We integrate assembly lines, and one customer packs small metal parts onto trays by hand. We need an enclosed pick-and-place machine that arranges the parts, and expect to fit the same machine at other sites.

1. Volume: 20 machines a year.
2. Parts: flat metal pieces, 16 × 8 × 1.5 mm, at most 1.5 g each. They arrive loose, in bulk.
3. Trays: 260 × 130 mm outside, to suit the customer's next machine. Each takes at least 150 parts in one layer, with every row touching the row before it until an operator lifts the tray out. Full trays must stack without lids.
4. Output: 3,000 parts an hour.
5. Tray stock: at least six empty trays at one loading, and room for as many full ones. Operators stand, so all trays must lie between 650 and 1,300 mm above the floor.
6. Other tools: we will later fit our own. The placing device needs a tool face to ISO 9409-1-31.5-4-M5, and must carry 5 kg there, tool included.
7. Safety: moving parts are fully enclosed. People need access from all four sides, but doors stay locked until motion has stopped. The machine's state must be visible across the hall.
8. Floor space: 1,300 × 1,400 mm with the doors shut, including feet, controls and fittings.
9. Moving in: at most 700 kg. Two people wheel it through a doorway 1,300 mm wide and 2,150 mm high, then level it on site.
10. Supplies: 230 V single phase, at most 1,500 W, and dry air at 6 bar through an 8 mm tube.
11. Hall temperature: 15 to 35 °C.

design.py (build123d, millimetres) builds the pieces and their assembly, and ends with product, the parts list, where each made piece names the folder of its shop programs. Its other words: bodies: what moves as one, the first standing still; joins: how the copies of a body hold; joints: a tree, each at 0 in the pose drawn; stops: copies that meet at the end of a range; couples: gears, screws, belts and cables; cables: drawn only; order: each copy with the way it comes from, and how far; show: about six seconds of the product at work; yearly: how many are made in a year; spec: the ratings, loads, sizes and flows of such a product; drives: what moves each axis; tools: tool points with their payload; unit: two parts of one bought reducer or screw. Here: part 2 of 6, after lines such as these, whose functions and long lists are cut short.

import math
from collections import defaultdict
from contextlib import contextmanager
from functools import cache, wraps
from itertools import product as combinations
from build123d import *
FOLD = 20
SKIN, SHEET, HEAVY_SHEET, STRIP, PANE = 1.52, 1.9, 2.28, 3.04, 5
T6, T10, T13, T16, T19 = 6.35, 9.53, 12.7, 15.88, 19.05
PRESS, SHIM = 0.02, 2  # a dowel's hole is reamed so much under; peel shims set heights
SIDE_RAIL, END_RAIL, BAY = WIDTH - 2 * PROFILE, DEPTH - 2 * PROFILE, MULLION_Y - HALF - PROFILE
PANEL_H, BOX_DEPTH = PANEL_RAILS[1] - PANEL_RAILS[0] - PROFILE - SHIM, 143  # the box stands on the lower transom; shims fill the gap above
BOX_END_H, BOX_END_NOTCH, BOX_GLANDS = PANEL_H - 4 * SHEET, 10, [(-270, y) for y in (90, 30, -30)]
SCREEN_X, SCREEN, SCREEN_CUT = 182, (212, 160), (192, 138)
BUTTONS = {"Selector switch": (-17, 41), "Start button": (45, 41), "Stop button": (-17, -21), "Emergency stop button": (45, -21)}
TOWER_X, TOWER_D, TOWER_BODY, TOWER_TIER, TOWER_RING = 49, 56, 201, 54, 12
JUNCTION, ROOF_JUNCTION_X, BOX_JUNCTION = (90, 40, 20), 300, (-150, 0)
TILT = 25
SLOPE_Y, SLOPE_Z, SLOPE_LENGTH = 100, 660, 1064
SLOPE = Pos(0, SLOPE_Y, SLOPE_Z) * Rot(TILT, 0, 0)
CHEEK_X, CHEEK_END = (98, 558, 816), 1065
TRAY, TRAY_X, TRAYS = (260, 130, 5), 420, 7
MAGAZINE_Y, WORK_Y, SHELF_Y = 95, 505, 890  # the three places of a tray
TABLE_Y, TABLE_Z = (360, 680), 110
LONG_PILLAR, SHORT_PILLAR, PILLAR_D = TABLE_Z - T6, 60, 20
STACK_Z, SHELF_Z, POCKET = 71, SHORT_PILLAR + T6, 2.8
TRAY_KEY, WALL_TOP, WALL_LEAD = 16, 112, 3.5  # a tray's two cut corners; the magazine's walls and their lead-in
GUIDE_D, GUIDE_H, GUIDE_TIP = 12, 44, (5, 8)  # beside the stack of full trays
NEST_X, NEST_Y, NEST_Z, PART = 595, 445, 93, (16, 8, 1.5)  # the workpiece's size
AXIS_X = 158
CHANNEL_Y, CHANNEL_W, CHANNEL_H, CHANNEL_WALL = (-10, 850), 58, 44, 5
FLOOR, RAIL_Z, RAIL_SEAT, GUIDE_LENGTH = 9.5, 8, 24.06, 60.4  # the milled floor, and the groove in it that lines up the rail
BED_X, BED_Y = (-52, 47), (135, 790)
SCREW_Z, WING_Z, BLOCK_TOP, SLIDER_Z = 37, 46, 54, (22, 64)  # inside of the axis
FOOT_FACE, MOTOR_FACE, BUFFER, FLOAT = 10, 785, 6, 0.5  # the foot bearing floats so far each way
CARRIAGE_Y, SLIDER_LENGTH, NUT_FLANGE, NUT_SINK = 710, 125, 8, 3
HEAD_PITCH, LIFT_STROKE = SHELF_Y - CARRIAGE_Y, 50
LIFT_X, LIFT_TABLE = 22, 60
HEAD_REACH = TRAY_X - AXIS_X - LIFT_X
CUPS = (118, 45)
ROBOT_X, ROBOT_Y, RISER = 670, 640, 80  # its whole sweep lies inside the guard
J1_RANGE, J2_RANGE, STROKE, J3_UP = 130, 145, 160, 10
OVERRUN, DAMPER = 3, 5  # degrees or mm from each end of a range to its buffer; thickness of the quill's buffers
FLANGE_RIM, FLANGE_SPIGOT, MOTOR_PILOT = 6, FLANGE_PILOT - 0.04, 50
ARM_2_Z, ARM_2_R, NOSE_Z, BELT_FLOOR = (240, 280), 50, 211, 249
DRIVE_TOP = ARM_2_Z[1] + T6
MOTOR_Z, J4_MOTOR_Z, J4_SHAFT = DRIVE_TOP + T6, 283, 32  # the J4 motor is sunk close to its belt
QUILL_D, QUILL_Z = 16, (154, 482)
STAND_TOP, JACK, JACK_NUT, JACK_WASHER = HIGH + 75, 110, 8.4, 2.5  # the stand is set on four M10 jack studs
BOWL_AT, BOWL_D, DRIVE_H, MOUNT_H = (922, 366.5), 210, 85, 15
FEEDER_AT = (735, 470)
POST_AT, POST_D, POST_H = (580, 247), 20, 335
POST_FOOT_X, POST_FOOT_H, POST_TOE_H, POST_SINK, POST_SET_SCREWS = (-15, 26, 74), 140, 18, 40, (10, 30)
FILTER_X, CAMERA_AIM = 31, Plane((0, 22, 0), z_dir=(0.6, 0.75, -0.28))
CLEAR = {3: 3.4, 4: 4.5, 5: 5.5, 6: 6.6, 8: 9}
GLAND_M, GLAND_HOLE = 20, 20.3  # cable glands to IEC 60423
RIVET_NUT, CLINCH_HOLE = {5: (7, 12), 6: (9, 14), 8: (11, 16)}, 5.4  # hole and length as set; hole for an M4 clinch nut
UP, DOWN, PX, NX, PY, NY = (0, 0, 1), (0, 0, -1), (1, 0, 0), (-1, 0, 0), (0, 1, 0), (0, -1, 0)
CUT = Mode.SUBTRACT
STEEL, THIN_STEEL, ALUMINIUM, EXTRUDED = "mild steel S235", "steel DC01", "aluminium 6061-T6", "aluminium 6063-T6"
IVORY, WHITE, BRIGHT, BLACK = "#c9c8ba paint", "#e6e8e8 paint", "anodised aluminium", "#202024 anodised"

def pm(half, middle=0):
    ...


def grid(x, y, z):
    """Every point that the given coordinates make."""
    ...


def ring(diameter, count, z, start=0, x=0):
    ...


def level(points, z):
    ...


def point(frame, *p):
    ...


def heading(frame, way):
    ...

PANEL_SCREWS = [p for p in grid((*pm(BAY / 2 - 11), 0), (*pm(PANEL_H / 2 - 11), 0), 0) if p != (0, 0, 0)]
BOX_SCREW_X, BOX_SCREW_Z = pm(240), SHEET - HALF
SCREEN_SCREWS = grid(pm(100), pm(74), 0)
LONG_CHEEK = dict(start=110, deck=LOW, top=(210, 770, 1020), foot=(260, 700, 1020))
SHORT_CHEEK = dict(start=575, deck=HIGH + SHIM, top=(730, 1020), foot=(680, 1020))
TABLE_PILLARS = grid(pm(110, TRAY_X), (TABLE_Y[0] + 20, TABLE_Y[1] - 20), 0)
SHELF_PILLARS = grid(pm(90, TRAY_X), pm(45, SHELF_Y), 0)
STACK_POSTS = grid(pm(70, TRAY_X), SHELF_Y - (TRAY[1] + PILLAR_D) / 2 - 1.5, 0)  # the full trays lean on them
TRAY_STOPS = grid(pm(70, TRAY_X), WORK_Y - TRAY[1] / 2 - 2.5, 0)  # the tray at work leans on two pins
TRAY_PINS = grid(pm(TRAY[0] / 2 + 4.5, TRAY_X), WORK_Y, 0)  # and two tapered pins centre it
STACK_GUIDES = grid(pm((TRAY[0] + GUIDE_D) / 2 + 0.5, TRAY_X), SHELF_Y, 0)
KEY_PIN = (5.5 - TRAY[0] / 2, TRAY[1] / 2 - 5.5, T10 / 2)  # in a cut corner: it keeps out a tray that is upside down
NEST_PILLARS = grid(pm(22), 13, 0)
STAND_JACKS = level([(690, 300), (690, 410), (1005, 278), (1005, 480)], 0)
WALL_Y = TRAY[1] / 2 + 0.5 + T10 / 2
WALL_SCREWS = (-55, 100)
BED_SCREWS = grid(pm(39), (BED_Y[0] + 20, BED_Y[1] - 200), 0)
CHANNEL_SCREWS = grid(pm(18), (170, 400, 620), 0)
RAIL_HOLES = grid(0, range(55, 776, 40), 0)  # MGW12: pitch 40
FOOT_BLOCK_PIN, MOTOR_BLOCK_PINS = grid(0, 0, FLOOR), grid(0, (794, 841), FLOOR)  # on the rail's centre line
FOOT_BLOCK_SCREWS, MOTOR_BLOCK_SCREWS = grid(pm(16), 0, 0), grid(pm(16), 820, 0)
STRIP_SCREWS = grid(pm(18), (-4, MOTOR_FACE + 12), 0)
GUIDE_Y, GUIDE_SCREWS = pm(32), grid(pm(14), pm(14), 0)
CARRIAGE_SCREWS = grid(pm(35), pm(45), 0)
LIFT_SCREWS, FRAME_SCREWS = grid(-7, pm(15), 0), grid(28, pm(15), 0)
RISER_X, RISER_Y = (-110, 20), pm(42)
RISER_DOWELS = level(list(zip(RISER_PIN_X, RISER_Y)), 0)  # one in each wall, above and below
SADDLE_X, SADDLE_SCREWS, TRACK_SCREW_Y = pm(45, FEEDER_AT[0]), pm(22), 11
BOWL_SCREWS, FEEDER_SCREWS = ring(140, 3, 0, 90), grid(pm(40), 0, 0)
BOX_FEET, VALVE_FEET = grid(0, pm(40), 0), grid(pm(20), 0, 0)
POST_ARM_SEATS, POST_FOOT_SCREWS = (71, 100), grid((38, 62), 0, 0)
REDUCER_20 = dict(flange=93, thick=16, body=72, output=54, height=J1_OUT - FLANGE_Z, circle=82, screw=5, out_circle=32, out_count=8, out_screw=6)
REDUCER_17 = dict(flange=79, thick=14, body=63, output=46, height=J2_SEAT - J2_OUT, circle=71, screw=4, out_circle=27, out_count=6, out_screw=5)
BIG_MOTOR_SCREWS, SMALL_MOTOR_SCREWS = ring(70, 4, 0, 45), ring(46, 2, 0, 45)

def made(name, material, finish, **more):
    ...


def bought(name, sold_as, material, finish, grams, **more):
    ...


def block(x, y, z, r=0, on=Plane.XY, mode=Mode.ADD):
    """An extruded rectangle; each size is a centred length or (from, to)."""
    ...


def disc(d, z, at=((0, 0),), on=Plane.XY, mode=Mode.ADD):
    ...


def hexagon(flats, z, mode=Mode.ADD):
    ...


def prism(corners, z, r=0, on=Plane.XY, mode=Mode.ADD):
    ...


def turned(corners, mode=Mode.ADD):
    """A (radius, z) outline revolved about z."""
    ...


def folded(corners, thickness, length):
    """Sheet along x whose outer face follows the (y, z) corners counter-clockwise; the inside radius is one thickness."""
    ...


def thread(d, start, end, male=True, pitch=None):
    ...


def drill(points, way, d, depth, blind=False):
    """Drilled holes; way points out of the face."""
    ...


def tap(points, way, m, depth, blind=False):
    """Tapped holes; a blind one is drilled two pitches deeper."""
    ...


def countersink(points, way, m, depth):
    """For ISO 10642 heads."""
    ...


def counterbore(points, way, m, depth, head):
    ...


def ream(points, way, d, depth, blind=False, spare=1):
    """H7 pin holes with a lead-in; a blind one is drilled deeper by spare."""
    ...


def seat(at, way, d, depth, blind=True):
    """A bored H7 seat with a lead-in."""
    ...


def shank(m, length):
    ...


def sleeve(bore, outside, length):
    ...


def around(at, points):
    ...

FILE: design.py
# ------------------------------------------------------------------ control panel and tower light

@made("Control panel", THIN_STEEL, IVORY)
def make_control_panel():
    with BuildPart() as p:
        block(BAY - 2, PANEL_H - 2, (0, SHEET), 2)
        block(pm(SCREEN_CUT[0] / 2, SCREEN_X), SCREEN_CUT[1], (0, SHEET), 3, mode=CUT)
        disc(22.3, (0, SHEET), BUTTONS.values(), mode=CUT)
        disc(5, (0, SHEET), PANEL_SCREWS, mode=CUT)
        disc(CLEAR[4], (0, SHEET), around((SCREEN_X, 0), SCREEN_SCREWS), mode=CUT)
    return p.part


@made("Panel box", THIN_STEEL, IVORY)
def make_panel_box():
    half = PANEL_H / 2
    with BuildPart() as p:
        folded([(FOLD - half, 0), (-half, 0), (-half, -BOX_DEPTH), (half, -BOX_DEPTH), (half, 0), (half - FOLD, 0)], SHEET, BAY - 2)
        disc(GLAND_HOLE, (-BOX_DEPTH, SHEET - BOX_DEPTH), BOX_GLANDS, mode=CUT)
        disc(CLEAR[4], (-BOX_DEPTH, SHEET - BOX_DEPTH), [BOX_JUNCTION], mode=CUT)
        drill([s for s in PANEL_SCREWS if s[1]], UP, CLINCH_HOLE, SHEET)
        drill(grid(BOX_SCREW_X, half, BOX_SCREW_Z), PY, 6, SHEET)
        drill(grid(BOX_SCREW_X, -half, BOX_SCREW_Z), NY, 6, SHEET)
    return p.part


@made("Panel box end", THIN_STEEL, IVORY)
def make_panel_box_end():
    with BuildPart() as p:
        folded([(0, SHEET - BOX_DEPTH), (0, 0), (-FOLD, 0)], SHEET, PANEL_H - 2 * FOLD - 4)
        block(BOX_END_H, (-SHEET, 0), (SHEET - BOX_DEPTH, -BOX_END_NOTCH))
        drill([(0, -FOLD / 2, 0)], UP, CLINCH_HOLE, SHEET)
    return p.part


TOUCHSCREEN = "7-inch touchscreen HMI, 24 V 7 W"


@bought("Touchscreen", TOUCHSCREEN, "PC-ABS V0", "#7c7c78 plastic", 800)
def make_touchscreen():
    with BuildPart() as p:
        block(*SCREEN, (0, 8), 7)
        chamfer(p.edges().group_by(Axis.Z)[-1], 1.5)
        block(SCREEN_CUT[0] - 1, SCREEN_CUT[1] - 1, (-42, 0), 3)
        block(152, 88, (6, 8), mode=CUT)
        tap(SCREEN_SCREWS, DOWN, 4, 6.8)
    return p.part


@bought("Touchscreen display", TOUCHSCREEN, "PET", "#bfe2ee plastic", 60)
def make_touchscreen_display():
    with BuildPart() as p:
        block(152, 88, (6, 7.5))
    return p.part


def panel_barrel(length):
    """The threaded barrel of a device for a 22 mm hole; the panel's face is z = 0."""
    disc(22, (-14, 0))
    disc(20, (-length, -14))
    thread(22, (0, 0, 0), (0, 0, -14), pitch=1)


def push_button():
    with BuildPart() as p:  # each button is one solid with its contacts
        turned([(0, 0), (15, 0), (15, 9), (13.5, 11), (12, 11), (12, 14), (0, 15)])
        panel_barrel(48)
    return p.part


@bought("Start button", "push button 22 mm, green, 2 NO", "PA6", "#2c7a5a plastic", 40)
def make_start_button():
    return push_button()


@bought("Stop button", "push button 22 mm, red, 1 NC", "PA6", "#b83040 plastic", 40)
def make_stop_button():
    return push_button()


@bought("Emergency stop button", "emergency stop button 22 mm, mushroom 40, 2 NC", "PA6", "#c02840 plastic", 60)
def make_emergency_stop_button():
    with BuildPart() as p:
        turned([(0, 0), (15, 0), (15, 10), (10, 12), (10, 20), (20, 22), (20, 29), (15, 33), (0, 35)])
        panel_barrel(48)
    return p.part


@bought("Selector switch", "selector switch 22 mm, two positions", "PA6", "black plastic", 45)
def make_selector_switch():
    with BuildPart() as p:
        turned([(0, 0), (15, 0), (15, 9), (13, 11), (13, 15), (0, 15)])
        prism([(-13, 15), (13, 15), (9, 24), (-13, 30)], 7, on=Plane.YZ)
        panel_barrel(48)
    return p.part


@bought("Ring nut", "ring nut M22 x 1", "brass", "zinc steel", 8)
def make_ring_nut():
    with BuildPart() as p:
        hexagon(27, (0, 5))
        disc(22, (0, 5), mode=CUT)
        thread(22, (0, 0, 0), (0, 0, 5), male=False, pitch=1)
    return p.part


@bought("Cable gland", "cable gland M20 x 1.5 with strain relief, for 6 to 13 mm", "PA6", "black plastic", 15)
def make_cable_gland():
    r = GLAND_M / 2
    with BuildPart() as p:
        hexagon(25, (0, 5))
        turned([(0, -10), (r, -10), (r, 5), (12, 6), (12, 18), (9, 24), (0, 24)])
        disc(13, (-10, 24), mode=CUT)
        thread(GLAND_M, (0, 0, 0), (0, 0, -10))
    return p.part


@bought("Gland nut", "lock nut M20 x 1.5", "brass", "nickel", 7)
def make_gland_nut():
    with BuildPart() as p:
        hexagon(24, (0, 5))
        tap([(0, 0, 5)], UP, GLAND_M, 5)
    return p.part


@bought("Junction box", "junction box with 32 spring terminals and cable entries", "PC-ABS V0", "light grey plastic", 60)
def make_junction_box():
    with BuildPart() as p:
        block(*JUNCTION[:2], (0, JUNCTION[2]), 4)
        chamfer(p.edges().group_by(Axis.Z)[-1], 1)
        counterbore([(0, 0, JUNCTION[2])], UP, 5, JUNCTION[2], 6)
    return p.part


@bought("Cable clip", "self-adhesive cable clip 20 x 18", "PA6", "white plastic", 2)
def make_cable_clip():
    with BuildPart() as p:
        block(20, 18, (0, 12), 1.5)
        block(16, 18, (1.5, 10.5), mode=CUT)
    return p.part


@bought("Lead grommet", "snap bush 7 for a 5 mm cable", "PA6", "black plastic", 1)
def make_lead_grommet():
    with BuildPart() as p:
        turned([(2.7, 1.5), (6, 1.5), (6, 0), (3.4, 0), (3.4, -PANE), (3.85, -PANE), (3.3, -PANE - 2), (2.7, -PANE - 2)])
    return p.part


@bought("Pendant hook", "hook plate for a teach pendant", "stainless steel 304", "stainless steel", 60)
def make_pendant_hook():
    with BuildPart() as p:
        prism([(-45, 9), (-45, -26), (25, -26), (25, -9), (50, -9), (50, 9)], (0, 3), 2)
        block((2, 20), (-26, -21), (3, 20))
        block((2, 20), (-26, -6), (17, 20))
        drill(grid(pm(32), 0, 3), UP, CLEAR[5], 3)
    return p.part


TOWER = "tower light 56, red amber green with buzzer and folding foot, 24 V 6 W"


@bought("Tower foot", TOWER, "PA6", "#d5d5d8 plastic", 60)
def make_tower_foot():
    with BuildPart() as p:
        turned([(0, -11), (2.5, -11), (2.5, 0), (14, 0), (14, 4), (11, 12), (0, 12)])
        disc(48, (-18, 0), [(-4, 32)], Plane.XZ)
        thread(5, (0, 0, 0), (0, 0, -11))
    return p.part


@bought("Tower pivot", TOWER, "PA6", "#23252e plastic", 30)
def make_tower_pivot():
    with BuildPart() as p:
        disc(48, (0, 18), [(-4, 32)], Plane.XZ)
        fillet(p.edges().group_by(Axis.Y)[0], 6)
        block(60, 60, (0, 12), mode=CUT)
    return p.part


@bought("Tower body", TOWER, "ABS", "#cfcbcd plastic", 200)
def make_tower_body():
    with BuildPart() as p:
        turned([(0, 52), (11, 52), (13, 69), (TOWER_D / 2 - 3, 69), (TOWER_D / 2, 72), (TOWER_D / 2, TOWER_BODY), (0, TOWER_BODY)])
        disc(48, 40, [(-4, 32)], Plane.XZ, CUT)
        with Locations((0, 0, TOWER_BODY - 10)), PolarLocations(TOWER_D / 2, 16):
            Box(4, 3, 9, mode=CUT)  # the buzzer's slots
    return p.part


@bought("Tower ring", TOWER, "ABS", "#e4e2e4 plastic", 12)
def make_tower_ring():
    with BuildPart() as p:
        disc(TOWER_D, (0, TOWER_RING))
    return p.part


@bought("Tower cap", TOWER, "ABS", "#e4e2e4 plastic", 12)
def make_tower_cap():
    with BuildPart() as p:
        disc(TOWER_D, (0, TOWER_RING))
        fillet(p.edges().group_by(Axis.Z)[-1], 7)
    return p.part


@bought("Green lens", TOWER, "PC", "#1f4f4c plastic", 50)
def make_green_lens():
    return sleeve(TOWER_D - 6, TOWER_D, TOWER_TIER)


@bought("Amber lens", TOWER, "PC", "#e07830 plastic", 50)
def make_amber_lens():
    return sleeve(TOWER_D - 6, TOWER_D, TOWER_TIER)


@bought("Red lens", TOWER, "PC", "#f0384a plastic", 50)
def make_red_lens():
    return sleeve(TOWER_D - 6, TOWER_D, TOWER_TIER)


# ------------------------------------------------------------------ incline

NORMAL, UPHILL = heading(SLOPE, UP), heading(SLOPE, PY)
RISER_SCREWS = grid([ROBOT_X - x for x in RISER_X], [ROBOT_Y - y for y in RISER_Y], 0)
MAGAZINE_SCREWS = grid([TRAY_X + x for x in WALL_SCREWS], pm(WALL_Y, MAGAZINE_Y), 0)
CHEEK_SCREWS = grid(CHEEK_X[:2], LONG_CHEEK["top"], 0) + grid(CHEEK_X[2], SHORT_CHEEK["top"], 0)
SLOPE_PILLARS = TABLE_PILLARS + STACK_POSTS + SHELF_PILLARS + around((NEST_X, NEST_Y), NEST_PILLARS)
TROUGH_X, TROUGH_Y, TROUGH_W, TROUGH_H, TROUGH_SCREWS = 240, (190, 900), 60, 42, grid(0, (220, 885), 0)
CHAIN_W, CHAIN_H, CHAIN_END, CHAIN_SCREWS = 40, 15, 30, grid(pm(21), 0, 0)  # energy chain and its end brackets
CHAIN_FIXED, CHAIN_MOVING = (TROUGH_X, 440), (TROUGH_X - AXIS_X, 108)
SLOPE_CABLE_WAYS = [(TROUGH_X, 330), (TROUGH_X, 1010)]
CHEEK_WINDOW = (900, 840)  # for cables
GAUGE_AT = (942, 944)  # the pressure switch on the outer cheek


@made("Work plate", ALUMINIUM, "#585c64 anodised")
def make_work_plate():
    left, right = CHEEK_X[0] - 8, CHEEK_X[2] + 14
    with BuildPart() as p:
        prism([(left, -10), (572, -10), (572, 390), (640, 390), (640, 500), (right, 500), (right, SLOPE_LENGTH), (left, SLOPE_LENGTH)], (-T16, 0), 5)
        disc(50, (-T16, 0), SLOPE_CABLE_WAYS, mode=CUT)
        drill(CHEEK_SCREWS + SLOPE_PILLARS, UP, CLEAR[6], T16)
        drill(RISER_SCREWS, UP, CLEAR[8], T16)
        ream([(ROBOT_X - x, ROBOT_Y - y, 0) for x, y, _ in RISER_DOWELS], UP, 6 - PRESS, 9, blind=True, spare=0.1)
        drill(MAGAZINE_SCREWS, UP, CLEAR[5], T16)
        tap(around((AXIS_X, 0), BED_SCREWS), UP, 6, T16)
        tap(around((TROUGH_X, 0), TROUGH_SCREWS), UP, 5, T16)
        tap(around(CHAIN_FIXED, CHAIN_SCREWS), UP, 4, T16)
    return p.part


def cheek(start, deck, top, foot, window=False, switch=False):
    """An upright wedge under the work plate; both seating edges are milled."""
    def under(y):
        return SLOPE_Z + (y - SLOPE_Y) * math.tan(math.radians(TILT)) - T16 / math.cos(math.radians(TILT))
    with BuildPart() as p:
        prism([(start, deck), (CHEEK_END, deck), (CHEEK_END, under(CHEEK_END)), (start, under(start))], T16, on=Plane.YZ)
        if window:
            disc(120, T16, [CHEEK_WINDOW], Plane.YZ, CUT)
        if switch:
            drill(grid(T16 / 2, pm(10, GAUGE_AT[0]), GAUGE_AT[1]), PX, CLEAR[4], T16)
            drill([(T16 / 2, *GAUGE_AT)], PX, 11, T16)  # for its tube and lead
        tap([point(SLOPE, 0, y, -T16) for y in top], NORMAL, 6, 16, blind=True)
        tap(grid(0, foot, deck), DOWN, 8, 18, blind=True)
    return p.part


@made("Outer cheek", ALUMINIUM, "#7d7e78 paint")
def make_outer_cheek():
    return cheek(**LONG_CHEEK, switch=True)


GAUGE = "digital air pressure switch 30 x 30, 24 V"


@bought("Pressure switch", GAUGE, "PBT", "#62625a plastic", 50)
def make_pressure_switch():
    with BuildPart() as p:
        block(32, 30, (0, 32), 2)
        block(26, 22, (31, 32), mode=CUT)
        tap(grid(pm(10), 0, 0), DOWN, 4, 10.5, blind=True)
    return p.part


@bought("Pressure switch display", GAUGE, "PC", "#b8484c plastic", 2)
def make_pressure_switch_display():
    with BuildPart() as p:
        block(26, 22, (31, 32))
    return p.part


@made("Inner cheek", ALUMINIUM, "#7d7e78 paint")
def make_inner_cheek():
    return cheek(**LONG_CHEEK, window=True)


@made("Short cheek", ALUMINIUM, "#7d7e78 paint")
def make_short_cheek():
    return cheek(**SHORT_CHEEK)


def pillar(length):
    with BuildPart() as p:
        disc(PILLAR_D, (0, length))
        chamfer(p.edges().filter_by(GeomType.CIRCLE), 0.5)
        tap([(0, 0, length)], UP, 6, 16, blind=True)
        tap([(0, 0, 0)], DOWN, 6, 16, blind=True)
    return p.part


@made("Long pillar", ALUMINIUM, BLACK)
def make_long_pillar():
    return pillar(LONG_PILLAR)


@made("Short pillar", ALUMINIUM, BLACK)
def make_short_pillar():
    return pillar(SHORT_PILLAR)


def tray_table(length, pillars, ears):
    block(pm(TRAY[0] / 2, TRAY_X), length, (-T6, 0), 3)
    block((ears[0][0] - 10, ears[1][0] + 10), pm(12, ears[0][1]), (-T6, 0), 3)
    countersink(pillars, UP, 6, T6)


@made("Arranging table", ALUMINIUM, BRIGHT)
def make_arranging_table():
    with BuildPart() as p:
        tray_table(TABLE_Y, TABLE_PILLARS, TRAY_PINS)
        ream(TRAY_STOPS, UP, 5 - PRESS, T6)
        tap(TRAY_PINS, UP, 4, T6)
    return p.part


@bought("Tray pin", "tapered locating pin 8 x 4.5 with M4 shank", "stainless steel 304", "stainless steel", 2)
def make_tray_pin():
    with BuildPart() as p:
        turned([*shank(4, 6), (2, 0), (4, 0), (4, 1.2), (2, 4.5), (0, 4.5)])
        hexagon(2.5, (2, 4.5), CUT)
        thread(4, (0, 0, 0), (0, 0, -6))
    return p.part


@made("Outfeed shelf", ALUMINIUM, BLACK)
def make_outfeed_shelf():
    with BuildPart() as p:
        tray_table(pm(TRAY[1] / 2, SHELF_Y), SHELF_PILLARS, STACK_GUIDES)
        drill(STACK_GUIDES, UP, CLEAR[5], T6)
    return p.part


@made("Stack guide", ALUMINIUM, BLACK)
def make_stack_guide():
    r = GUIDE_D / 2
    with BuildPart() as p:
        turned([(0, 0), (r - 0.5, 0), (r, 0.5), (r, GUIDE_H - GUIDE_TIP[1]), (GUIDE_TIP[0] / 2, GUIDE_H), (0, GUIDE_H)])
        tap([(0, 0, 0)], DOWN, 5, 12, blind=True)
    return p.part


# The magazine's origin is under the middle of the stack
FLOOR_Z = STACK_Z - T10 / 2
GUIDE_X = TRAY[0] / 2 + 0.5 + T10 / 2


@made("Magazine wall", ALUMINIUM, BLACK)
def make_magazine_wall():
    with BuildPart() as p:
        prism([(-105, 0), (125, 0), (125, WALL_TOP), (-78, WALL_TOP), (-88, STACK_Z), (-105, STACK_Z)], T10, 3, Plane.XZ)
        for y in pm(T10 / 2):
            prism([(y - WALL_LEAD, WALL_TOP), (y, WALL_TOP - WALL_LEAD), (y + WALL_LEAD, WALL_TOP)], TRAY[0], on=Plane.YZ, mode=CUT)
        tap(grid(WALL_SCREWS, 0, 0), DOWN, 5, 11, blind=True)
        drill(grid(WALL_SCREWS, T10 / 2, FLOOR_Z), PY, CLEAR[5], T10)
    return p.part


@made("Magazine floor", ALUMINIUM, BLACK)
def make_magazine_floor():
    x, y = GUIDE_X - T10 / 2, WALL_Y - T10 / 2
    with BuildPart() as p:
        block(2 * x, 2 * y, T10, 3)
        block(170, 70, T10, 15, mode=CUT)
        ream([KEY_PIN], UP, 5 - PRESS, T10)
        for side in (1, -1):
            tap(grid(WALL_SCREWS, side * y, 0), (0, side, 0), 5, 12, blind=True)
            tap(grid(side * x, pm(40), 0), (side, 0, 0), 5, 12, blind=True)
    return p.part


@made("Magazine guide", ALUMINIUM, BLACK)
def make_magazine_guide():
    with BuildPart() as p:
        prism([(-82, 12), (-54, 12), (-54, 40), (65, 40), (65, STACK_Z + 18), (32, STACK_Z + 18), (32, 104), (-32, 104),
               (-32, STACK_Z + 18), (-55, STACK_Z + 18), (-55, 124), (-82, 124)], T10, 4, Plane.YZ)  # notched for the head's bars
        drill(grid(T10 / 2, pm(40), FLOOR_Z), PX, CLEAR[5], T10)
    return p.part


@made("Tray", "acetal (POM)", "#6f9a48 plastic")
def make_tray():
    """Rows of parts lean on the lower rim and lie below it, so full trays stack; the cups grip the wide side rims."""
    x, y = TRAY[0] / 2, TRAY[1] / 2
    half = [(x - TRAY_KEY, -y), (x, TRAY_KEY - y), (x, y)]
    with BuildPart() as p:
        prism(half + [(-a, -b) for a, b in half], (0, TRAY[2]), 3)
        block(TRAY[0] - 48, TRAY[1] - 12, (TRAY[2] - POCKET, TRAY[2]), 7, mode=CUT)
    return p.part


# ------------------------------------------------------------------ transfer axis

ALONG_Y = Plane((0, 0, 0), x_dir=NX, z_dir=PY)  # for sections of the axis, which are symmetric


@made("Transfer bed", ALUMINIUM, BRIGHT)
def make_transfer_bed():
    with BuildPart() as p:
        block(BED_X, BED_Y, (-T16, 0), 3)
        drill(BED_SCREWS, UP, CLEAR[6], T16)
        countersink(level(CHANNEL_SCREWS, -T16), DOWN, 5, T16)
    return p.part


SENSOR_Y, SENSOR_Z, MAGNET_AT = (250, 400, 690), 28, (-17, 0, SLIDER_Z[0])


@made("Transfer channel", EXTRUDED, BRIGHT)
def make_transfer_channel():
    x = CHANNEL_W / 2
    side = [(x, 0), (x, SENSOR_Z - 3), (x - 1.5, SENSOR_Z - 3), (x - 1.5, SENSOR_Z + 3), (x, SENSOR_Z + 3), (x, CHANNEL_H),
            (x - CHANNEL_WALL, CHANNEL_H), (x - CHANNEL_WALL, FLOOR), (RAIL_SEAT / 2, FLOOR), (RAIL_SEAT / 2, RAIL_Z)]
    with BuildPart() as p:
        prism(side + [(-a, b) for a, b in side[::-1]], CHANNEL_Y, on=ALONG_Y)
        drill(FOOT_BLOCK_SCREWS + MOTOR_BLOCK_SCREWS, DOWN, CLEAR[5], FLOOR)
        tap(CHANNEL_SCREWS, DOWN, 5, FLOOR)
        tap(RAIL_HOLES, DOWN, 4, RAIL_Z)
        ream(FOOT_BLOCK_PIN + MOTOR_BLOCK_PINS, UP, 6 - PRESS, FLOOR)
        tap(grid(1.5 - x, SENSOR_Y, SENSOR_Z), NX, 3, 3.5)
    return p.part


@made("Cover strip", "aluminium 5052-H32", BRIGHT)
def make_cover_strip():
    with BuildPart() as p:
        block(CHANNEL_W - 2, (CHANNEL_Y[0], CHANNEL_Y[1] - 16), (0, STRIP), 2)
        disc(5, (0, STRIP), STRIP_SCREWS, mode=CUT)
    return p.part


@made("Cable trough", THIN_STEEL, "#1c1c22 paint")
def make_cable_trough():
    """Guides the energy chain that follows the carriage."""
    with BuildPart() as p:
        folded([(-TROUGH_W / 2, TROUGH_H), (-TROUGH_W / 2, 0), (TROUGH_W / 2, 0), (TROUGH_W / 2, TROUGH_H)], SKIN, TROUGH_Y)
        disc(6, (0, SKIN), [(y, -x) for x, y, _ in TROUGH_SCREWS + around((0, CHAIN_FIXED[1]), CHAIN_SCREWS)], mode=CUT)
        block(pm(35, SLOPE_CABLE_WAYS[0][1]), 34, (0, SKIN), 12, mode=CUT)
    return p.part


RETAINER_X = pm(17)


@made("Foot block", ALUMINIUM, BRIGHT)
def make_foot_block():
    with BuildPart() as p:
        block(CHANNEL_W - 10.4, (CHANNEL_Y[0], FOOT_FACE), (FLOOR, BLOCK_TOP))
        seat((0, FOOT_FACE, SCREW_Z), PY, 22, 7 + 2 * FLOAT)
        drill([(0, FOOT_FACE, SCREW_Z)], PY, 17, 10, blind=True)
        tap(grid(RETAINER_X, FOOT_FACE, SCREW_Z), PY, 4, 7, blind=True)
        tap(level(FOOT_BLOCK_SCREWS, FLOOR), DOWN, 5, 12, blind=True)
        ream(FOOT_BLOCK_PIN, DOWN, 6.03, 8.5, blind=True)
        tap(level(STRIP_SCREWS[::2], BLOCK_TOP), UP, 4, 8.5, blind=True)
    return p.part


@made("Motor block", ALUMINIUM, BRIGHT)
def make_motor_block():
    proud = 0.2  # the bearings stand out, so that the retainer clamps them
    face, end, wall = MOTOR_FACE + proud, CHANNEL_Y[1], CHANNEL_Y[1] - 15
    with BuildPart() as p:
        block(CHANNEL_W - 10.4, (face, end), (FLOOR, BLOCK_TOP))
        block(CHANNEL_W - 10.4, (wall, end), (BLOCK_TOP, BLOCK_TOP + 6))
        block(38, (MOTOR_FACE + 18, wall), (SCREW_Z - 17, BLOCK_TOP), 8, mode=CUT)  # room for the coupling
        seat((0, face, SCREW_Z), NY, 22, 14 - proud)
        drill([(0, face, SCREW_Z)], NY, 18, 18 - proud)
        seat((0, end, SCREW_Z), PY, 30, 4)
        drill([(0, end, SCREW_Z)], PY, 21, end - wall)
        tap(grid(RETAINER_X, face, SCREW_Z), NY, 4, 7, blind=True)
        tap([(x, end, SCREW_Z + y) for x, y, _ in SMALL_MOTOR_SCREWS], PY, 4, 8.5, blind=True)
        tap(level(MOTOR_BLOCK_SCREWS, FLOOR), DOWN, 5, SCREW_Z - 17 - FLOOR)
        ream(MOTOR_BLOCK_PINS, DOWN, 6.03, 8.5, blind=True)
        tap(level(STRIP_SCREWS[1::2], BLOCK_TOP), UP, 4, 8.5, blind=True)
    return p.part


@made("Bearing retainer", "stainless steel 304", "stainless steel")
def make_bearing_retainer():
    with BuildPart() as p:
        block(46, 28, (0, HEAVY_SHEET), 4)
        disc(17, (0, HEAVY_SHEET), mode=CUT)
        disc(CLEAR[4], (0, HEAVY_SHEET), grid(RETAINER_X, 0, 0), mode=CUT)
    return p.part


@bought("End buffer", "self-adhesive rubber buffer ring 24 x 15 x 6", "rubber NBR", "black rubber", 2)
def make_end_buffer():
    return sleeve(15, 24, BUFFER)


GUIDE = "linear guide MGW12H, size 12 wide profile rail 758 with two blocks"


@bought("Guide rail", GUIDE, "steel", "steel", 1150)
def make_guide_rail():
    with BuildPart() as p:
        prism([(-12, 0), (12, 0), (12, 4), (11, 5.5), (12, 7), (12, 8.5), (-12, 8.5), (-12, 7), (-11, 5.5), (-12, 4)], (FOOT_FACE + 15, MOTOR_FACE - 2), on=ALONG_Y)
        counterbore(level(RAIL_HOLES, 8.5), UP, 4, 8.5, 4.5)
    return p.part


@bought("Guide block", GUIDE, "steel", "steel", 100)
def make_guide_block():
    with BuildPart() as p:
        block(40, GUIDE_LENGTH, (3.4, 14))
        prism([(-12.04, 0), (12.04, 0), (12.04, 4), (11.04, 5.5), (12.04, 7), (12.04, 8.54), (-12.04, 8.54), (-12.04, 7), (-11.04, 5.5), (-12.04, 4)], GUIDE_LENGTH, on=ALONG_Y, mode=CUT)
        tap(level(GUIDE_SCREWS, 14), UP, 3, 4.8)
    return p.part


BALL_SCREW = "ball screw 12 x 20 lead, machined ends, with flanged nut"


@bought("Transfer ball screw", BALL_SCREW, "steel", "steel", 650)
def make_transfer_ball_screw():
    with BuildPart() as p:
        disc(12, (FOOT_FACE - FLOAT, MOTOR_FACE))
        disc(8, (FOOT_FACE - 8, MOTOR_FACE + 27))
        disc(6, (MOTOR_FACE, MOTOR_FACE + 38))
        thread(8, (0, 0, MOTOR_FACE + 12), (0, 0, MOTOR_FACE + 27), pitch=1)
    return p.part


@bought("Transfer ball nut", BALL_SCREW, "steel", "steel", 110)
def make_transfer_ball_nut():
    with BuildPart() as p:
        block(43, 24, (-NUT_FLANGE, 0), 6)
        disc(21, (0, 26))
        disc(12.1, (-NUT_FLANGE, 26), mode=CUT)
        counterbore(grid(pm(16), 0, -NUT_FLANGE), DOWN, 4, NUT_FLANGE, NUT_SINK)  # the heads lie below the face that meets the buffer
    return p.part


@bought("Bearing lock nut", "bearing lock nut M8 x 1, self-locking", "steel", "blackened steel", 6)
def make_bearing_lock_nut():
    with BuildPart() as p:
        disc(11.5, (0, 4.5))
        hexagon(13, (4.5, 10))
        disc(8, (0, 10), mode=CUT)
        thread(8, (0, 0, 0), (0, 0, 10), male=False, pitch=1)
    return p.part


@bought("Coupling", "flexible clamp coupling 19 x 20, bores 6 and 8", "aluminium", BRIGHT, 14)
def make_coupling():
    with BuildPart() as p:
        turned([(3, 0), (9.5, 0), (9.5, 7), (8, 7), (8, 13), (9.5, 13), (9.5, 20), (4, 20), (4, 10), (3, 10)])
        for z in ((0, 7), (13, 20)):
            block((0, 10), 1, z, mode=CUT)  # its own screws draw the slits shut
    return p.part


@made("Slider", ALUMINIUM, BRIGHT)
def make_slider():
    """Its wings reach out under the cover strip."""
    (bottom, top), face = SLIDER_Z, SLIDER_LENGTH / 2
    with BuildPart() as p:
        block(44, SLIDER_LENGTH, (bottom, WING_Z))
        block(80, SLIDER_LENGTH, (WING_Z, top))
        block(60, SLIDER_LENGTH, (BLOCK_TOP - 2, top), mode=CUT)
        drill([(0, -face, SCREW_Z)], NY, 14, face)
        drill([(0, face, SCREW_Z)], PY, 14, face)
        seat((0, -face, SCREW_Z), NY, 21, 27)
        tap(grid(pm(16), -face, SCREW_Z), NY, 4, 9.5, blind=True)
        counterbore([(x, y + at, BLOCK_TOP - 2) for at in GUIDE_Y for x, y, _ in GUIDE_SCREWS], UP, 3, BLOCK_TOP - 2 - bottom, 3.5)
        tap(level(CARRIAGE_SCREWS, top), UP, 5, 12, blind=True)
        drill([MAGNET_AT], DOWN, 6.1, 8, blind=True)
    return p.part


MANIFOLD_X, MANIFOLD_Y, MANIFOLD_H, MANIFOLD_SCREWS = (-36, 102), (60, 84), 20, grid((2, 58), 72, 0)


@made("Carriage plate", ALUMINIUM, BLACK)
def make_carriage_plate():
    with BuildPart() as p:
        near, far, tab, end = MANIFOLD_Y[0] - 5, CHAIN_MOVING[1] + CHAIN_END / 2, CHAIN_MOVING[0] + 28, HEAD_PITCH + 32
        prism([(-42, -60), (42, -60), (42, near), (tab, near), (tab, far), (42, far), (42, end), (-42, end)], (-T10, 0), 4)
        block(pm(16, CHAIN_MOVING[0]), pm(10, sum(MANIFOLD_Y) / 2 + 2), (-T10, 0), 4, mode=CUT)  # for the tubes
        tap(MANIFOLD_SCREWS + around(CHAIN_MOVING, CHAIN_SCREWS), UP, 4, T10)
        drill(CARRIAGE_SCREWS + around((LIFT_X, 0), LIFT_SCREWS) + around((LIFT_X, HEAD_PITCH), LIFT_SCREWS), UP, CLEAR[5], T10)
    return p.part


@bought("Carriage manifold", "connector block for six 4 mm air tubes and four sensor leads", "PBT", "black plastic", 80)
def make_carriage_manifold():
    with BuildPart() as p:
        block(MANIFOLD_X, MANIFOLD_Y, (0, MANIFOLD_H), 3)
        counterbore(level(MANIFOLD_SCREWS, MANIFOLD_H), UP, 4, MANIFOLD_H, 7)
    return p.part


@bought("Energy chain end", "energy chain 10 x 32 inside, radius 28, 480 long, with two end brackets and tie combs", "PA6-GF30", "black plastic", 60)
def make_energy_chain_end():
    """The tubes are tied to its comb. The links between the two ends are drawn with the cables"""
    with BuildPart() as p:
        block(CHAIN_W + 11, CHAIN_END, (0, CHAIN_H + 3), 2)
        block(CHAIN_W - 8, CHAIN_END, (1, CHAIN_H + 1.5), mode=CUT)
        drill(level(CHAIN_SCREWS, CHAIN_H + 3), UP, CLEAR[4], CHAIN_H + 3)
    return p.part


# A lift rises on 5 bar, but sinks on 1 bar from the lift regulator: it stalls on a tray with 20 N, 4.6 N m at its guide.
# The sprung cups take up the landing, and the ejector's vacuum switch reports it.
LIFT = "guided air slide cylinder, bore 16, stroke 50, 5 bar, with rubber cushions and reed switches"


@bought("Lift cylinder", LIFT, "aluminium", BRIGHT, 380)
def make_lift_cylinder():
    with BuildPart() as p:
        block(40, 50, (0, 108), 3)
        block((8, 14), 24, (LIFT_TABLE - LIFT_STROKE, 104), mode=CUT)
        block((14, 20), 14, (LIFT_TABLE - LIFT_STROKE, 104), mode=CUT)
        disc(9, (25, 37), [(-6, 20), (-6, 92)], Plane.XZ)  # flow controls
        tap(LIFT_SCREWS, DOWN, 5, 12, blind=True)
        tap(grid(-20, pm(14), 58), NX, 3, 8, blind=True)
    return p.part


@bought("Lift table", LIFT, "aluminium", BRIGHT, 120)
def make_lift_table():
    with BuildPart() as p:
        block((8.05, 13.95), 23.9, (LIFT_TABLE, 104))
        block((13.95, 21), 13.9, (LIFT_TABLE, 104))
        block((21, 35), 50, (LIFT_TABLE, 104), 2)
        tap(level(FRAME_SCREWS, LIFT_TABLE), DOWN, 5, 12, blind=True)
    return p.part


@bought("Vacuum ejector", "vacuum ejector with filter and vacuum switch, 24 V", "PBT", "#c8863c plastic", 60)
def make_vacuum_ejector():
    with BuildPart() as p:
        block(22, 48, (0, 24), 3)
        drill(grid(0, pm(14), 24), UP, CLEAR[3], 24)
    return p.part


CUP_PLACES = grid(pm(CUPS[0], HEAD_REACH), pm(CUPS[1]), 0)

@made("Head frame", ALUMINIUM, BRIGHT)
def make_head_frame():
    tip = HEAD_REACH + CUPS[0] + 8
    with BuildPart() as p:
        block((22, tip), 2 * CUPS[1] + 16, (0, T10), 4)
        block((52, tip - 16), 2 * CUPS[1] - 16, (0, T10), 6, mode=CUT)
        drill(level(FRAME_SCREWS, T10), UP, CLEAR[5], T10)
        tap(level(CUP_PLACES, T10), UP, 5, T10)
    return p.part


@bought("Tray suction cup", "bellows suction cup 15 on a sprung M5 stem with barb, 4 mm of give", "brass", "black plastic", 8)
def make_tray_suction_cup():
    with BuildPart() as p:  # stem, spring and rubber cup as one solid
        turned([(1, -16), (7, -19), (7.5, -19), (4, -16), (7, -14), (4, -12), (4, -11), (2, -11), (2, -7), (4.5, -7), (4.5, 0),
                (2.5, 0), (2.5, 10), (1.8, 10), (1.8, 17), (1, 17)])
        thread(5, (0, 0, 0), (0, 0, 10))
    return p.part


@bought("Transfer sensor", "magnetic position switch, 24 V", "PBT", "black plastic", 12)
def make_transfer_sensor():
    with BuildPart() as p:
        block(28, 18, (0, 7.5), 2)
        block(28, 5.8, (-1.5, 0))
        drill([(0, 0, 7.5)], UP, CLEAR[3], 9)
    return p.part


# ------------------------------------------------------------------ feeding station

GROOVE_W, GROOVE_H, NEST_H, NEST_SINK = PART[1] + 0.4, PART[2] + 0.3, PART[2] - 0.1, 16.4  # one part high, so that none rides on another
TRACK_Z = NEST_Z + 0.2  # each hand-over is a step down
TRACK_X, TRACK_Y, TRACK_UNDER = (NEST_X + 38, 845), (-10, 18), 7


@made("Pick nest", ALUMINIUM, BRIGHT)
def make_pick_nest():
    """Four parts queue against the end of its groove."""
    bottom = SHORT_PILLAR - NEST_Z
    with BuildPart() as p:
        block(74, (-14, 24), (bottom, NEST_H), 2)
        block((-2 * PART[0] - 1.5, 50), GROOVE_W, (0, NEST_H), 2.5, mode=CUT)
        prism([(30, -GROOVE_W / 2), (44, -GROOVE_W / 2 - 1.6), (44, GROOVE_W / 2 + 1.6), (30, GROOVE_W / 2)], (0, NEST_H), mode=CUT)  # lead-in
        counterbore(level(NEST_PILLARS, NEST_H), UP, 6, NEST_H - bottom, NEST_SINK)
    return p.part


@made("Feed track", ALUMINIUM, BRIGHT)
def make_feed_track():
    with BuildPart() as p:
        block(TRACK_X, TRACK_Y, (-TRACK_UNDER, GROOVE_H))
        side = [(TRACK_X[0], GROOVE_W / 2), (TRACK_X[1] - 10, GROOVE_W / 2), (TRACK_X[1], GROOVE_W / 2 + 1)]  # with a lead-in
        prism([(x, -y) for x, y in side] + side[::-1], (0, GROOVE_H), mode=CUT)
        drill(grid(SADDLE_X, TRACK_SCREW_Y, GROOVE_H), UP, CLEAR[4], TRACK_UNDER + GROOVE_H)
    return p.part


@made("Track cover", "stainless steel 304", "stainless steel")
def make_track_cover():
    """It reaches over the nest and holds the fifth part down while four are lifted. A slit stays open to see the parts and clear a jam."""
    with BuildPart() as p:
        block((NEST_X + 2 * PART[0] + 1, TRACK_X[1] - 10), (-2, TRACK_Y[1]), (0, SKIN), 1)
        disc(CLEAR[4], (0, SKIN), grid(SADDLE_X, TRACK_SCREW_Y, 0), mode=CUT)
    return p.part


@made("Track saddle", ALUMINIUM, BLACK)
def make_track_saddle():
    """Cants the track to the slope."""
    def top(y):
        return Vector(point(SLOPE, 0, NEST_Y + y, TRACK_Z - TRACK_UNDER)) - Vector(0, FEEDER_AT[1], STAND_TOP + DRIVE_H)
    low, high = top(TRACK_Y[0]), top(TRACK_Y[1])
    with BuildPart() as p:
        prism([(-28, 0), (28, 0), (28, 8), (high.Y, 8), (high.Y, high.Z), (low.Y, low.Z), (low.Y, 8), (-28, 8)], T10, on=Plane.YZ)
        tap([tuple(top(TRACK_SCREW_Y))], NORMAL, 4, 8, blind=True)
        drill(grid(0, SADDLE_SCREWS, 0), DOWN, CLEAR[4], 8)
    return p.part


STAND_SCREWS = around(BOWL_AT, BOWL_SCREWS) + around(FEEDER_AT, FEEDER_SCREWS)


@made("Feeder stand", STEEL, "#1c1c22 paint")
def make_feeder_stand():
    """With the feeders on it, the nuts of its four studs set the track's height, and their wide holes its line."""
    with BuildPart() as p:
        prism([(670, 280), (740, 280), (740, 258), (1025, 258), (1025, 500), (670, 500)], (-T13, 0), 6)
        disc(16, (-T13, 0), STAND_JACKS, mode=CUT)
        drill(STAND_SCREWS, UP, CLEAR[6], T13)
    return p.part


@bought("Bowl mount", "rubber vibration mount 25 x 15, 55 Shore A, M6 stud and M6 insert", "rubber NR", "black rubber", 22)
def make_bowl_mount():
    with BuildPart() as p:  # rubber and bonded steel ends as one solid
        turned([(0, 0), (12.5, 0), (12.5, MOUNT_H), (3, MOUNT_H), (3, MOUNT_H + 10), (0, MOUNT_H + 10)])
        thread(6, (0, 0, MOUNT_H), (0, 0, MOUNT_H + 10))
        tap([(0, 0, 0)], DOWN, 6, 9)
    return p.part


BOWL = "vibratory bowl feeder 210, tooled, 230 V 100 W"


@bought("Bowl drive", BOWL, "steel", "#4c4e3c paint", 7000)
def make_bowl_drive():
    with BuildPart() as p:
        turned([(0, MOUNT_H), (88, MOUNT_H), (88, MOUNT_H + 14), (84, MOUNT_H + 16), (84, DRIVE_H - 8), (50, DRIVE_H), (0, DRIVE_H)])
        tap(level(BOWL_SCREWS, MOUNT_H), DOWN, 6, 12, blind=True)
    return p.part


@bought("Feeder bowl", BOWL, "stainless steel 304", "stainless steel", 1200)
def make_feeder_bowl():
    """Its track climbs from the floor to the outlet in two turns; a wiper sweeps off parts that lie on others."""
    r, rise, mouth = BOWL_D / 2, 33.6, TRACK_X[1] + 2 - BOWL_AT[0]
    floor, rim, ledge, turns = 4, 46, 11, 2

    def track(angle):
        """The room above the track, so many degrees before the outlet."""
        wall, z = r - 2 - ledge * angle / 360, rise - (rise - floor) * angle / 360 / turns
        with BuildSketch(Plane.XZ.rotated((0, 0, 90 - angle))) as room:
            with Locations((wall, z)):
                Rectangle(ledge + 2, rim, align=(Align.MAX, Align.MIN))
        return room.sketch
    with BuildPart() as p:
        well = r - 2 - ledge * turns
        turned([(0, 0), (r - 20, 0), (r, 20), (r, rim), (well - 1, rim), (well - 1, floor + 0.5), (0, 14)])
        block((mouth, 0), (r - 13.5, r), (rise - 5, 40))
        for start in range(0, 360 * turns, 90):
            loft([track(start + a) for a in range(0, 91, 15)], mode=CUT)
        prism([(r - 1, -12), (r - 1, -10), (r - 16, 16), (r - 17, 15)], (rise - (rise - floor) / 4 / turns + PART[2] + 1, 40))  # wiper
        sections = []
        for x, cant in ((1, 0), (mouth - 1, TILT)):  # the outlet twists to the track's cant
            with BuildSketch(Plane.YZ.offset(x)) as section:
                with Locations(Pos(r - 7.5, rise - 0.1) * Rot(0, 0, cant)):
                    Rectangle(GROOVE_W + 0.4, 16, align=(Align.CENTER, Align.MIN))
            sections.append(section.sketch)
        loft(sections, ruled=True, mode=CUT)
    return p.part


@bought("Linear feeder", "counterbalanced linear vibratory feeder 130, 230 V 20 W", "steel", "#24242a paint", 2200)
def make_linear_feeder():
    """A counter-mass swings against the track, so its base stands still and is bolted down, which keeps the track in line."""
    with BuildPart() as p:
        block(110, 56, (0, 26), 3)
        block(120, 56, (DRIVE_H - 14, DRIVE_H), 3)
        block(24, 40, (26, 46), 4)  # magnet
        block(70, 50, (52, 67), 2)  # counter-mass, on its own leaves
        for x in pm(26):
            prism([(x - 5, 26), (x - 2, 26), (x + 4, 52), (x + 1, 52)], 44, on=Plane.XZ)
        for x in pm(46):
            prism([(x - 7, 26), (x - 3, 26), (x + 7, DRIVE_H - 14), (x + 3, DRIVE_H - 14)], 44, on=Plane.XZ)
        tap(FEEDER_SCREWS, DOWN, 6, 12, blind=True)
        tap(grid([x - FEEDER_AT[0] for x in SADDLE_X], SADDLE_SCREWS, DRIVE_H), UP, 4, 10, blind=True)
    return p.part


@bought("Feeder controller", "vibratory feeder controller, 230 V 2 A", "steel", "#cfcfd2 paint", 1100)
def make_feeder_controller():
    with BuildPart() as p:
        block(124, 134, (0, 76), 4)
        disc(20, (67, 80), [(-30, 44)], Plane.XZ)
        for x in (8, 36):
            block(pm(9, x), (-70, -67), (34, 56))
        tap(BOX_FEET, DOWN, 5, 8, blind=True)
    return p.part


VALVES = "valve manifold for two supply pressures, with four externally piloted solenoid valves, 24 V 1 W each, push-in fittings"
VALVE_PORTS = grid((-24, -8, 8, 24), pm(12), 0)[:7]  # one straight through; two for each lift, one for each tray ejector


@bought("Valve bank", VALVES, "aluminium", "#c9c6ba paint", 700)
def make_valve_bank():
    with BuildPart() as p:
        block(70, 60, (0, 92), 3)
        for z in range(10, 80, 20):
            block(54, (-48, -30), (z, z + 17), 2)
        tap(VALVE_FEET, DOWN, 5, 8, blind=True)
    return p.part


@bought("Valve fittings", VALVES, "PBT", "#1f78a8 plastic", 60)
def make_valve_fittings():
    with BuildPart() as p:
        block(66, 44, (92, 100), 3)
        disc(13, (100, 118), VALVE_PORTS)
        disc(6, (106, 118), VALVE_PORTS[:1], mode=CUT)
        disc(4, (106, 118), VALVE_PORTS[1:], mode=CUT)
    return p.part


@made("Post foot", ALUMINIUM, BLACK)
def make_post_foot():
    """It stands on the deck itself, apart from the feeders."""
    heel, shin, toe = POST_FOOT_X
    with BuildPart() as p:
        prism([(heel, 0), (toe, 0), (toe, POST_TOE_H), (shin, POST_TOE_H), (shin, POST_FOOT_H), (heel, POST_FOOT_H)], 32, on=Plane.XZ)
        seat((0, 0, POST_FOOT_H), UP, POST_D + 0.03, POST_SINK)
        tap(grid(shin, 0, [POST_FOOT_H - z for z in POST_SET_SCREWS]), PX, 6, 18)
        drill(POST_FOOT_SCREWS, DOWN, CLEAR[8], POST_TOE_H)
    return p.part


@made("Station post", "stainless steel 304", "stainless steel")
def make_station_post():
    with BuildPart() as p:
        disc(POST_D, (0, POST_H))
        chamfer(p.edges().filter_by(GeomType.CIRCLE), 1)
    return p.part


@made("Post arm", ALUMINIUM, BLACK)
def make_post_arm():
    """A screw across the slit clamps it to the post."""
    with BuildPart() as p:
        block((-28, 120), 30, 16, 3)
        seat((0, 0, 8), UP, POST_D, 16, blind=False)
        block((-28, 0), 4, 16, mode=CUT)
        drill([(-18, -15, 0)], NY, CLEAR[5], 13)
        tap([(-18, 15, 0)], PY, 5, 13)
        drill(grid([x for out in POST_ARM_SEATS for x in pm(10, out)], -15, 0), NY, CLEAR[4], 30)
    return p.part


def arm_mounting():
    """Devices lie on a post arm's side, at y = 0."""
    tap(grid(pm(10), 0, 0), NY, 4, 7, blind=True)


@bought("Vacuum filter", "vacuum filter with regulator, on a post block", "aluminium", "#26282a paint", 300)
def make_vacuum_filter():
    with BuildPart() as p:
        block((-15, 40), 34, 24, 3)
        for d, z in ((40, (-12, 44)), (36, (-90, -12)), (14, (44, 84))):
            disc(d, z, [(FILTER_X, 0)])
        disc(POST_D, 24, mode=CUT)
        tap([(0, -17, 0)], NY, 6, 9)
    return p.part


@bought("Pick valve", "vacuum ejector with supply and blow-off valves and vacuum switch, 24 V 2 W", "PBT", "black plastic", 180)
def make_pick_valve():
    with BuildPart() as p:
        block(56, (0, 30), (-14, 30), 3)
        block((-26, -2), (3, 27), (30, 62), 3)
        disc(20, (30, 76), [(14, 15)])
        disc(10, (-42, -30), grid((-16, 0, 16), 8, 0), Plane.XZ)
        arm_mounting()
    return p.part


@bought("Nest camera", "compact vision camera on a swivel foot, 24 V 4 W", "aluminium", "#55524a paint", 110)
def make_nest_camera():
    with BuildPart() as p:
        block(32, (0, 16), 16, 2)
        disc(36, (-10, 22), on=CAMERA_AIM)
        disc(24, (22, 40), on=CAMERA_AIM)
        disc(18, (36, 40), on=CAMERA_AIM, mode=CUT)
        arm_mounting()
    return p.part


@bought("Gooseneck lamp", "gooseneck LED spot lamp with post block, 24 V 3 W", "aluminium", "#34363a paint", 160)
def make_gooseneck_lamp():
    with BuildPart() as p:
        block((-16, 32), 34, 26, 3)
        with BuildLine() as neck:
            Spline((-15, 4, 5), (-46, 30, 8), (-72, 64, -15), (-77, 90, -50), tangents=(NX, (0.3, 0.5, -1)))
        with BuildSketch(Plane(neck.line @ 0, z_dir=NX)):
            Circle(6)
        sweep(path=neck.line)
        disc(18, (-4, 14), on=Plane(neck.line @ 1, z_dir=neck.line % 1))
        disc(POST_D, 26, mode=CUT)
        tap([(0, -17, 0)], NY, 6, 11)
    return p.part


# ------------------------------------------------------------------ SCARA: motors and gearing

OIL_SEAL = (24, 5)


def servo_case(side, length, stack, shaft):
    """The flange's face is z = 0 and the shaft points up; brake and encoder are at the far end."""
    big = side == 60
    flange, pilot, proud, notch, screws = (8, MOTOR_PILOT, 4, 19.5, BIG_MOTOR_SCREWS) if big else (5, 30, 2.5, 12, SMALL_MOTOR_SCREWS)
    with BuildPart() as p:
        block(side, side, (20 - length, 0), side / 10)
        for x, y in combinations((1, -1), repeat=2):
            block((x * notch, x * side), (y * notch, y * side), (-length, -flange), mode=CUT)
        disc(side - 8, (-length, 20 - length))
        disc(pilot, (0, proud))
        block(18, (0, side / 2), (2 - length, 16 - length), 2)  # two keyed sockets: power; encoder and brake
        disc(side / 2 + 0.6, (-stack - 20.1, -19.9), mode=CUT)
        disc(shaft + 0.06, (-stack - 32, proud), mode=CUT)
        if big:
            disc(OIL_SEAL[0], (proud - OIL_SEAL[1], proud), mode=CUT)
        drill(screws, UP, CLEAR[5 if big else 4], flange)
    return p.part


def oil_seal():
    """Its lip runs on the shaft, in the motor's pilot."""
    r, foot = OIL_SEAL[0] / 2, 4 - OIL_SEAL[1]
    with BuildPart() as p:
        turned([(8, foot), (r, foot), (r, 4), (r - 1.2, 4), (r - 1.2, foot + 1.2), (9, foot + 1.2), (8.5, 3.6), (7.5, 3.6), (7, 3), (7, 2.4)])
    return p.part


def servo_rotor(side, stack, shaft, reach):
    with BuildPart() as p:
        disc(shaft, (-stack - 30, reach))
        chamfer(p.edges().group_by(Axis.Z)[-1], 0.5)
        disc(side / 2, (-stack - 20, -20))
        if side == 60:
            block((0, shaft / 2 + 2), 5, (reach - 12, reach - 1))  # key
            tap([(0, 0, reach)], UP, 4, 11, blind=True)
        else:
            if shaft == 10:
                block((0, shaft / 2 + 1.2), 3, (reach - 20, reach - 1))  # key
            block((-shaft, 0.5 - shaft / 2), shaft, (reach - 20, reach), mode=CUT)  # flat
    return p.part


SERVO_400 = "AC servo motor 60, 400 W, 1.27 N m, 6000 rpm, with absolute encoder, oil seal and brake 1.3 N m"
SERVO_200 = "AC servo motor 60, 200 W, 0.64 N m, 6500 rpm, with absolute encoder, oil seal and brake 0.7 N m"
SERVO_100 = "AC servo motor 40, 100 W, 0.32 N m, 6000 rpm, with absolute encoder and brake 0.35 N m"
SERVO_GEARED = "AC servo gear motor 40, 100 W, 5:1, 1.5 N m, with absolute encoder, keyed shaft in a crossed roller bearing"
J1_MOTOR, J2_MOTOR, J3_MOTOR, J4_MOTOR = 136, 116, 115, 122  # lengths


@bought("J1 motor", SERVO_400, "aluminium", "black paint", 1350)
def make_j1_motor():
    return servo_case(60, J1_MOTOR, 46, 14)


@bought("J1 oil seal", SERVO_400, "rubber NBR", "black rubber", 3)
def make_j1_oil_seal():
    return oil_seal()


@bought("J1 rotor", SERVO_400, "steel", "steel", 320)
def make_j1_rotor():
    return servo_rotor(60, 46, 14, 30)


@bought("J2 motor", SERVO_200, "aluminium", "black paint", 1050)
def make_j2_motor():
    return servo_case(60, J2_MOTOR, 26, 14)


@bought("J2 oil seal", SERVO_200, "rubber NBR", "black rubber", 3)
def make_j2_oil_seal():
    return oil_seal()


@bought("J2 rotor", SERVO_200, "steel", "steel", 220)
def make_j2_rotor():
    return servo_rotor(60, 26, 14, 30)


@bought("Brake motor", SERVO_100, "aluminium", "black paint", 520)
def make_brake_motor():
    return servo_case(40, J3_MOTOR, 32, 8)


@bought("Brake motor rotor", SERVO_100, "steel", "steel", 100)
def make_brake_motor_rotor():
    return servo_rotor(40, 32, 8, 25)


@bought("J4 gear motor", SERVO_GEARED, "aluminium", "black paint", 620)
def make_j4_gear_motor():
    return servo_case(40, J4_MOTOR, 32, 10)


@bought("J4 gear motor shaft", SERVO_GEARED, "steel", "steel", 120)
def make_j4_gear_motor_shaft():
    return servo_rotor(40, 32, 10, J4_SHAFT)


def reducer_housing(flange, thick, body, output, height, circle, screw, **_):
    """Circular spline and the outer ring of the crossed roller bearing; it seats on z = 0."""
    with BuildPart() as p:
        disc(flange, (0, thick))
        disc(body, (thick, height - 3))
        disc(output + 0.06, (0, height), mode=CUT)
        disc(output + 8.06, (height - 13.03, height - 5.97), mode=CUT)
        drill(ring(circle, 8, thick, 22.5), UP, CLEAR[screw], thick)
    return p.part


def reducer_output(output, height, out_circle, out_count, out_screw, **_):
    """Flexspline cup, inner ring and output flange."""
    with BuildPart() as p:
        disc(output, (2, height))
        disc(output + 8, (height - 13, height - 6))
        disc(output - 2, (2, height - 14), mode=CUT)
        disc(12, (2, height), mode=CUT)
        tap(ring(out_circle, out_count, height), UP, out_screw, 12)
    return p.part


def wave_generator(output, **_):
    with BuildPart() as p:
        disc(output - 2.1, (3, 11))
        disc(24, (3, 18))
        disc(14, (3, 15), mode=CUT)
        block((0, 9.2), 5, (3, 15), mode=CUT)
        drill([(0, 0, 18)], UP, CLEAR[4], 3)
    return p.part


WAVE_20 = "strain wave reducer CSG-20-50-2UH, size 20, with crossed roller bearing and seal, one-piece wave generator bored 14 with keyway"
WAVE_17 = "strain wave reducer CSG-17-50-2UH, size 17, with crossed roller bearing and seal, one-piece wave generator bored 14 with keyway"


@bought("J1 circular spline", WAVE_20, "steel", "steel", 600)
def make_j1_circular_spline():
    return reducer_housing(**REDUCER_20)


@bought("J1 flexspline", WAVE_20, "steel", "steel", 270)
def make_j1_flexspline():
    return reducer_output(**REDUCER_20)


@bought("J1 wave generator", WAVE_20, "steel", "steel", 110)
def make_j1_wave_generator():
    return wave_generator(**REDUCER_20)


@bought("J2 circular spline", WAVE_17, "steel", "blackened steel", 410)
def make_j2_circular_spline():
    return reducer_housing(**REDUCER_17)


@bought("J2 flexspline", WAVE_17, "steel", "steel", 190)
def make_j2_flexspline():
    return reducer_output(**REDUCER_17)


@bought("J2 wave generator", WAVE_17, "steel", "steel", 80)
def make_j2_wave_generator():
    return wave_generator(**REDUCER_17)


SPLINE = "ball screw spline 16 x 16 lead, hollow, with rotary ball nut and rotary spline nut in angular contact bearings"
NUT_SCREWS, PULLEY_SCREWS = ring(56, 4, 0, 45), ring(26, 4, 0)
J4_PULLEY_Z, J3_PULLEY_Z, PULLEY_W = J4_MOTOR_Z - J4_SHAFT, 265, 12
NUT_PILOT, NUT_RECESS = 32, 1.5  # H7 in the end of each nut, for its pulley
PULLEY_PILOT, PULLEY_SPIGOT, PULLEY_SINK = NUT_PILOT - 0.02, 2, 5.5  # the spigot is g6; depth of the screws' counterbores
J3_TRAVEL = [J3_UP - STROKE - OVERRUN, J3_UP + OVERRUN]  # from buffer to buffer; the controller's stroke lies inside
COLLAR, COLLAR_SCREW = 10, (12, 4, 5)
BALL_NUT_TOP, SPLINE_NUT_FOOT = QUILL_Z[1] - COLLAR - DAMPER + J3_TRAVEL[0], NOSE_Z - 8


@bought("Quill", SPLINE, "steel", "steel", 260)
def make_quill():
    with BuildPart() as p:
        disc(QUILL_D, QUILL_Z)
        chamfer(p.edges().filter_by(GeomType.CIRCLE), 0.5)
        disc(11, QUILL_Z, mode=CUT)
        for y in ((7, 9), (-9, -7)):
            block(3, y, QUILL_Z, mode=CUT)  # spline grooves; the screw's groove is left off
        block((7.5, 9), 10, (QUILL_Z[0], QUILL_Z[0] + 19), mode=CUT)  # flat for the tool flange
    return p.part


def nut_ring(flange, body, race):
    with BuildPart() as p:
        disc(64, flange)
        disc(48, body)
        disc(36.06, (min(*flange, *body), max(*flange, *body)), mode=CUT)
        disc(42.06, pm(8.03, race), mode=CUT)
        drill(level(NUT_SCREWS, flange[1]), UP, CLEAR[4], 6)
    return p.part


def pulley_seat(floor, way):
    """A recess in the nut's end; the pulley is screwed to its floor."""
    seat((0, 0, floor + way[2] * NUT_RECESS), way, NUT_PILOT, NUT_RECESS)
    tap(level(PULLEY_SCREWS, floor), way, 3, 7, blind=True)


@bought("Spline nut bearing", SPLINE, "steel", "steel", 170)
def make_spline_nut_bearing():
    return nut_ring((NOSE_Z - 6, NOSE_Z), (NOSE_Z, NOSE_Z + 25), NOSE_Z + 11)


@bought("Spline nut", SPLINE, "steel", "steel", 160)
def make_spline_nut():
    top = J4_PULLEY_Z - PULLEY_SPIGOT + NUT_RECESS
    with BuildPart() as p:
        disc(36, (SPLINE_NUT_FOOT, top))
        disc(42, pm(8, NOSE_Z + 11))
        disc(QUILL_D + 0.06, (SPLINE_NUT_FOOT, top), mode=CUT)
        for y in ((7.05, 9), (-9, -7.05)):
            block(2.94, y, (SPLINE_NUT_FOOT, top - NUT_RECESS))  # rows of balls
        pulley_seat(J4_PULLEY_Z - PULLEY_SPIGOT, UP)
    return p.part


@bought("Ball nut bearing", SPLINE, "steel", "steel", 180)
def make_ball_nut_bearing():
    return nut_ring((DRIVE_TOP, DRIVE_TOP + 6), (DRIVE_TOP - 5, DRIVE_TOP + 26), DRIVE_TOP + 12)


@bought("Ball nut", SPLINE, "steel", "steel", 170)
def make_ball_nut():
    foot = J3_PULLEY_Z + PULLEY_W + PULLEY_SPIGOT - NUT_RECESS
    with BuildPart() as p:
        disc(36, (foot, BALL_NUT_TOP))
        disc(42, pm(8, DRIVE_TOP + 12))
        disc(QUILL_D + 0.06, (foot, BALL_NUT_TOP), mode=CUT)
        pulley_seat(foot + NUT_RECESS, DOWN)
    return p.part


@bought("Stop collar", "slit clamp collar 16 x 34 x 10", "steel", "blackened steel", 50)
def make_stop_collar():
    x, seat_y, z = COLLAR_SCREW
    with BuildPart() as p:
        disc(34, (0, COLLAR))
        disc(QUILL_D, (0, COLLAR), mode=CUT)
        block((0, 17), 1.5, (0, COLLAR), mode=CUT)
        drill([(x, 17, z)], PY, 7.5, 17 - seat_y)
        drill([COLLAR_SCREW], PY, CLEAR[4], seat_y)
        tap([(x, -0.75, z)], PY, 4, 14)
    return p.part
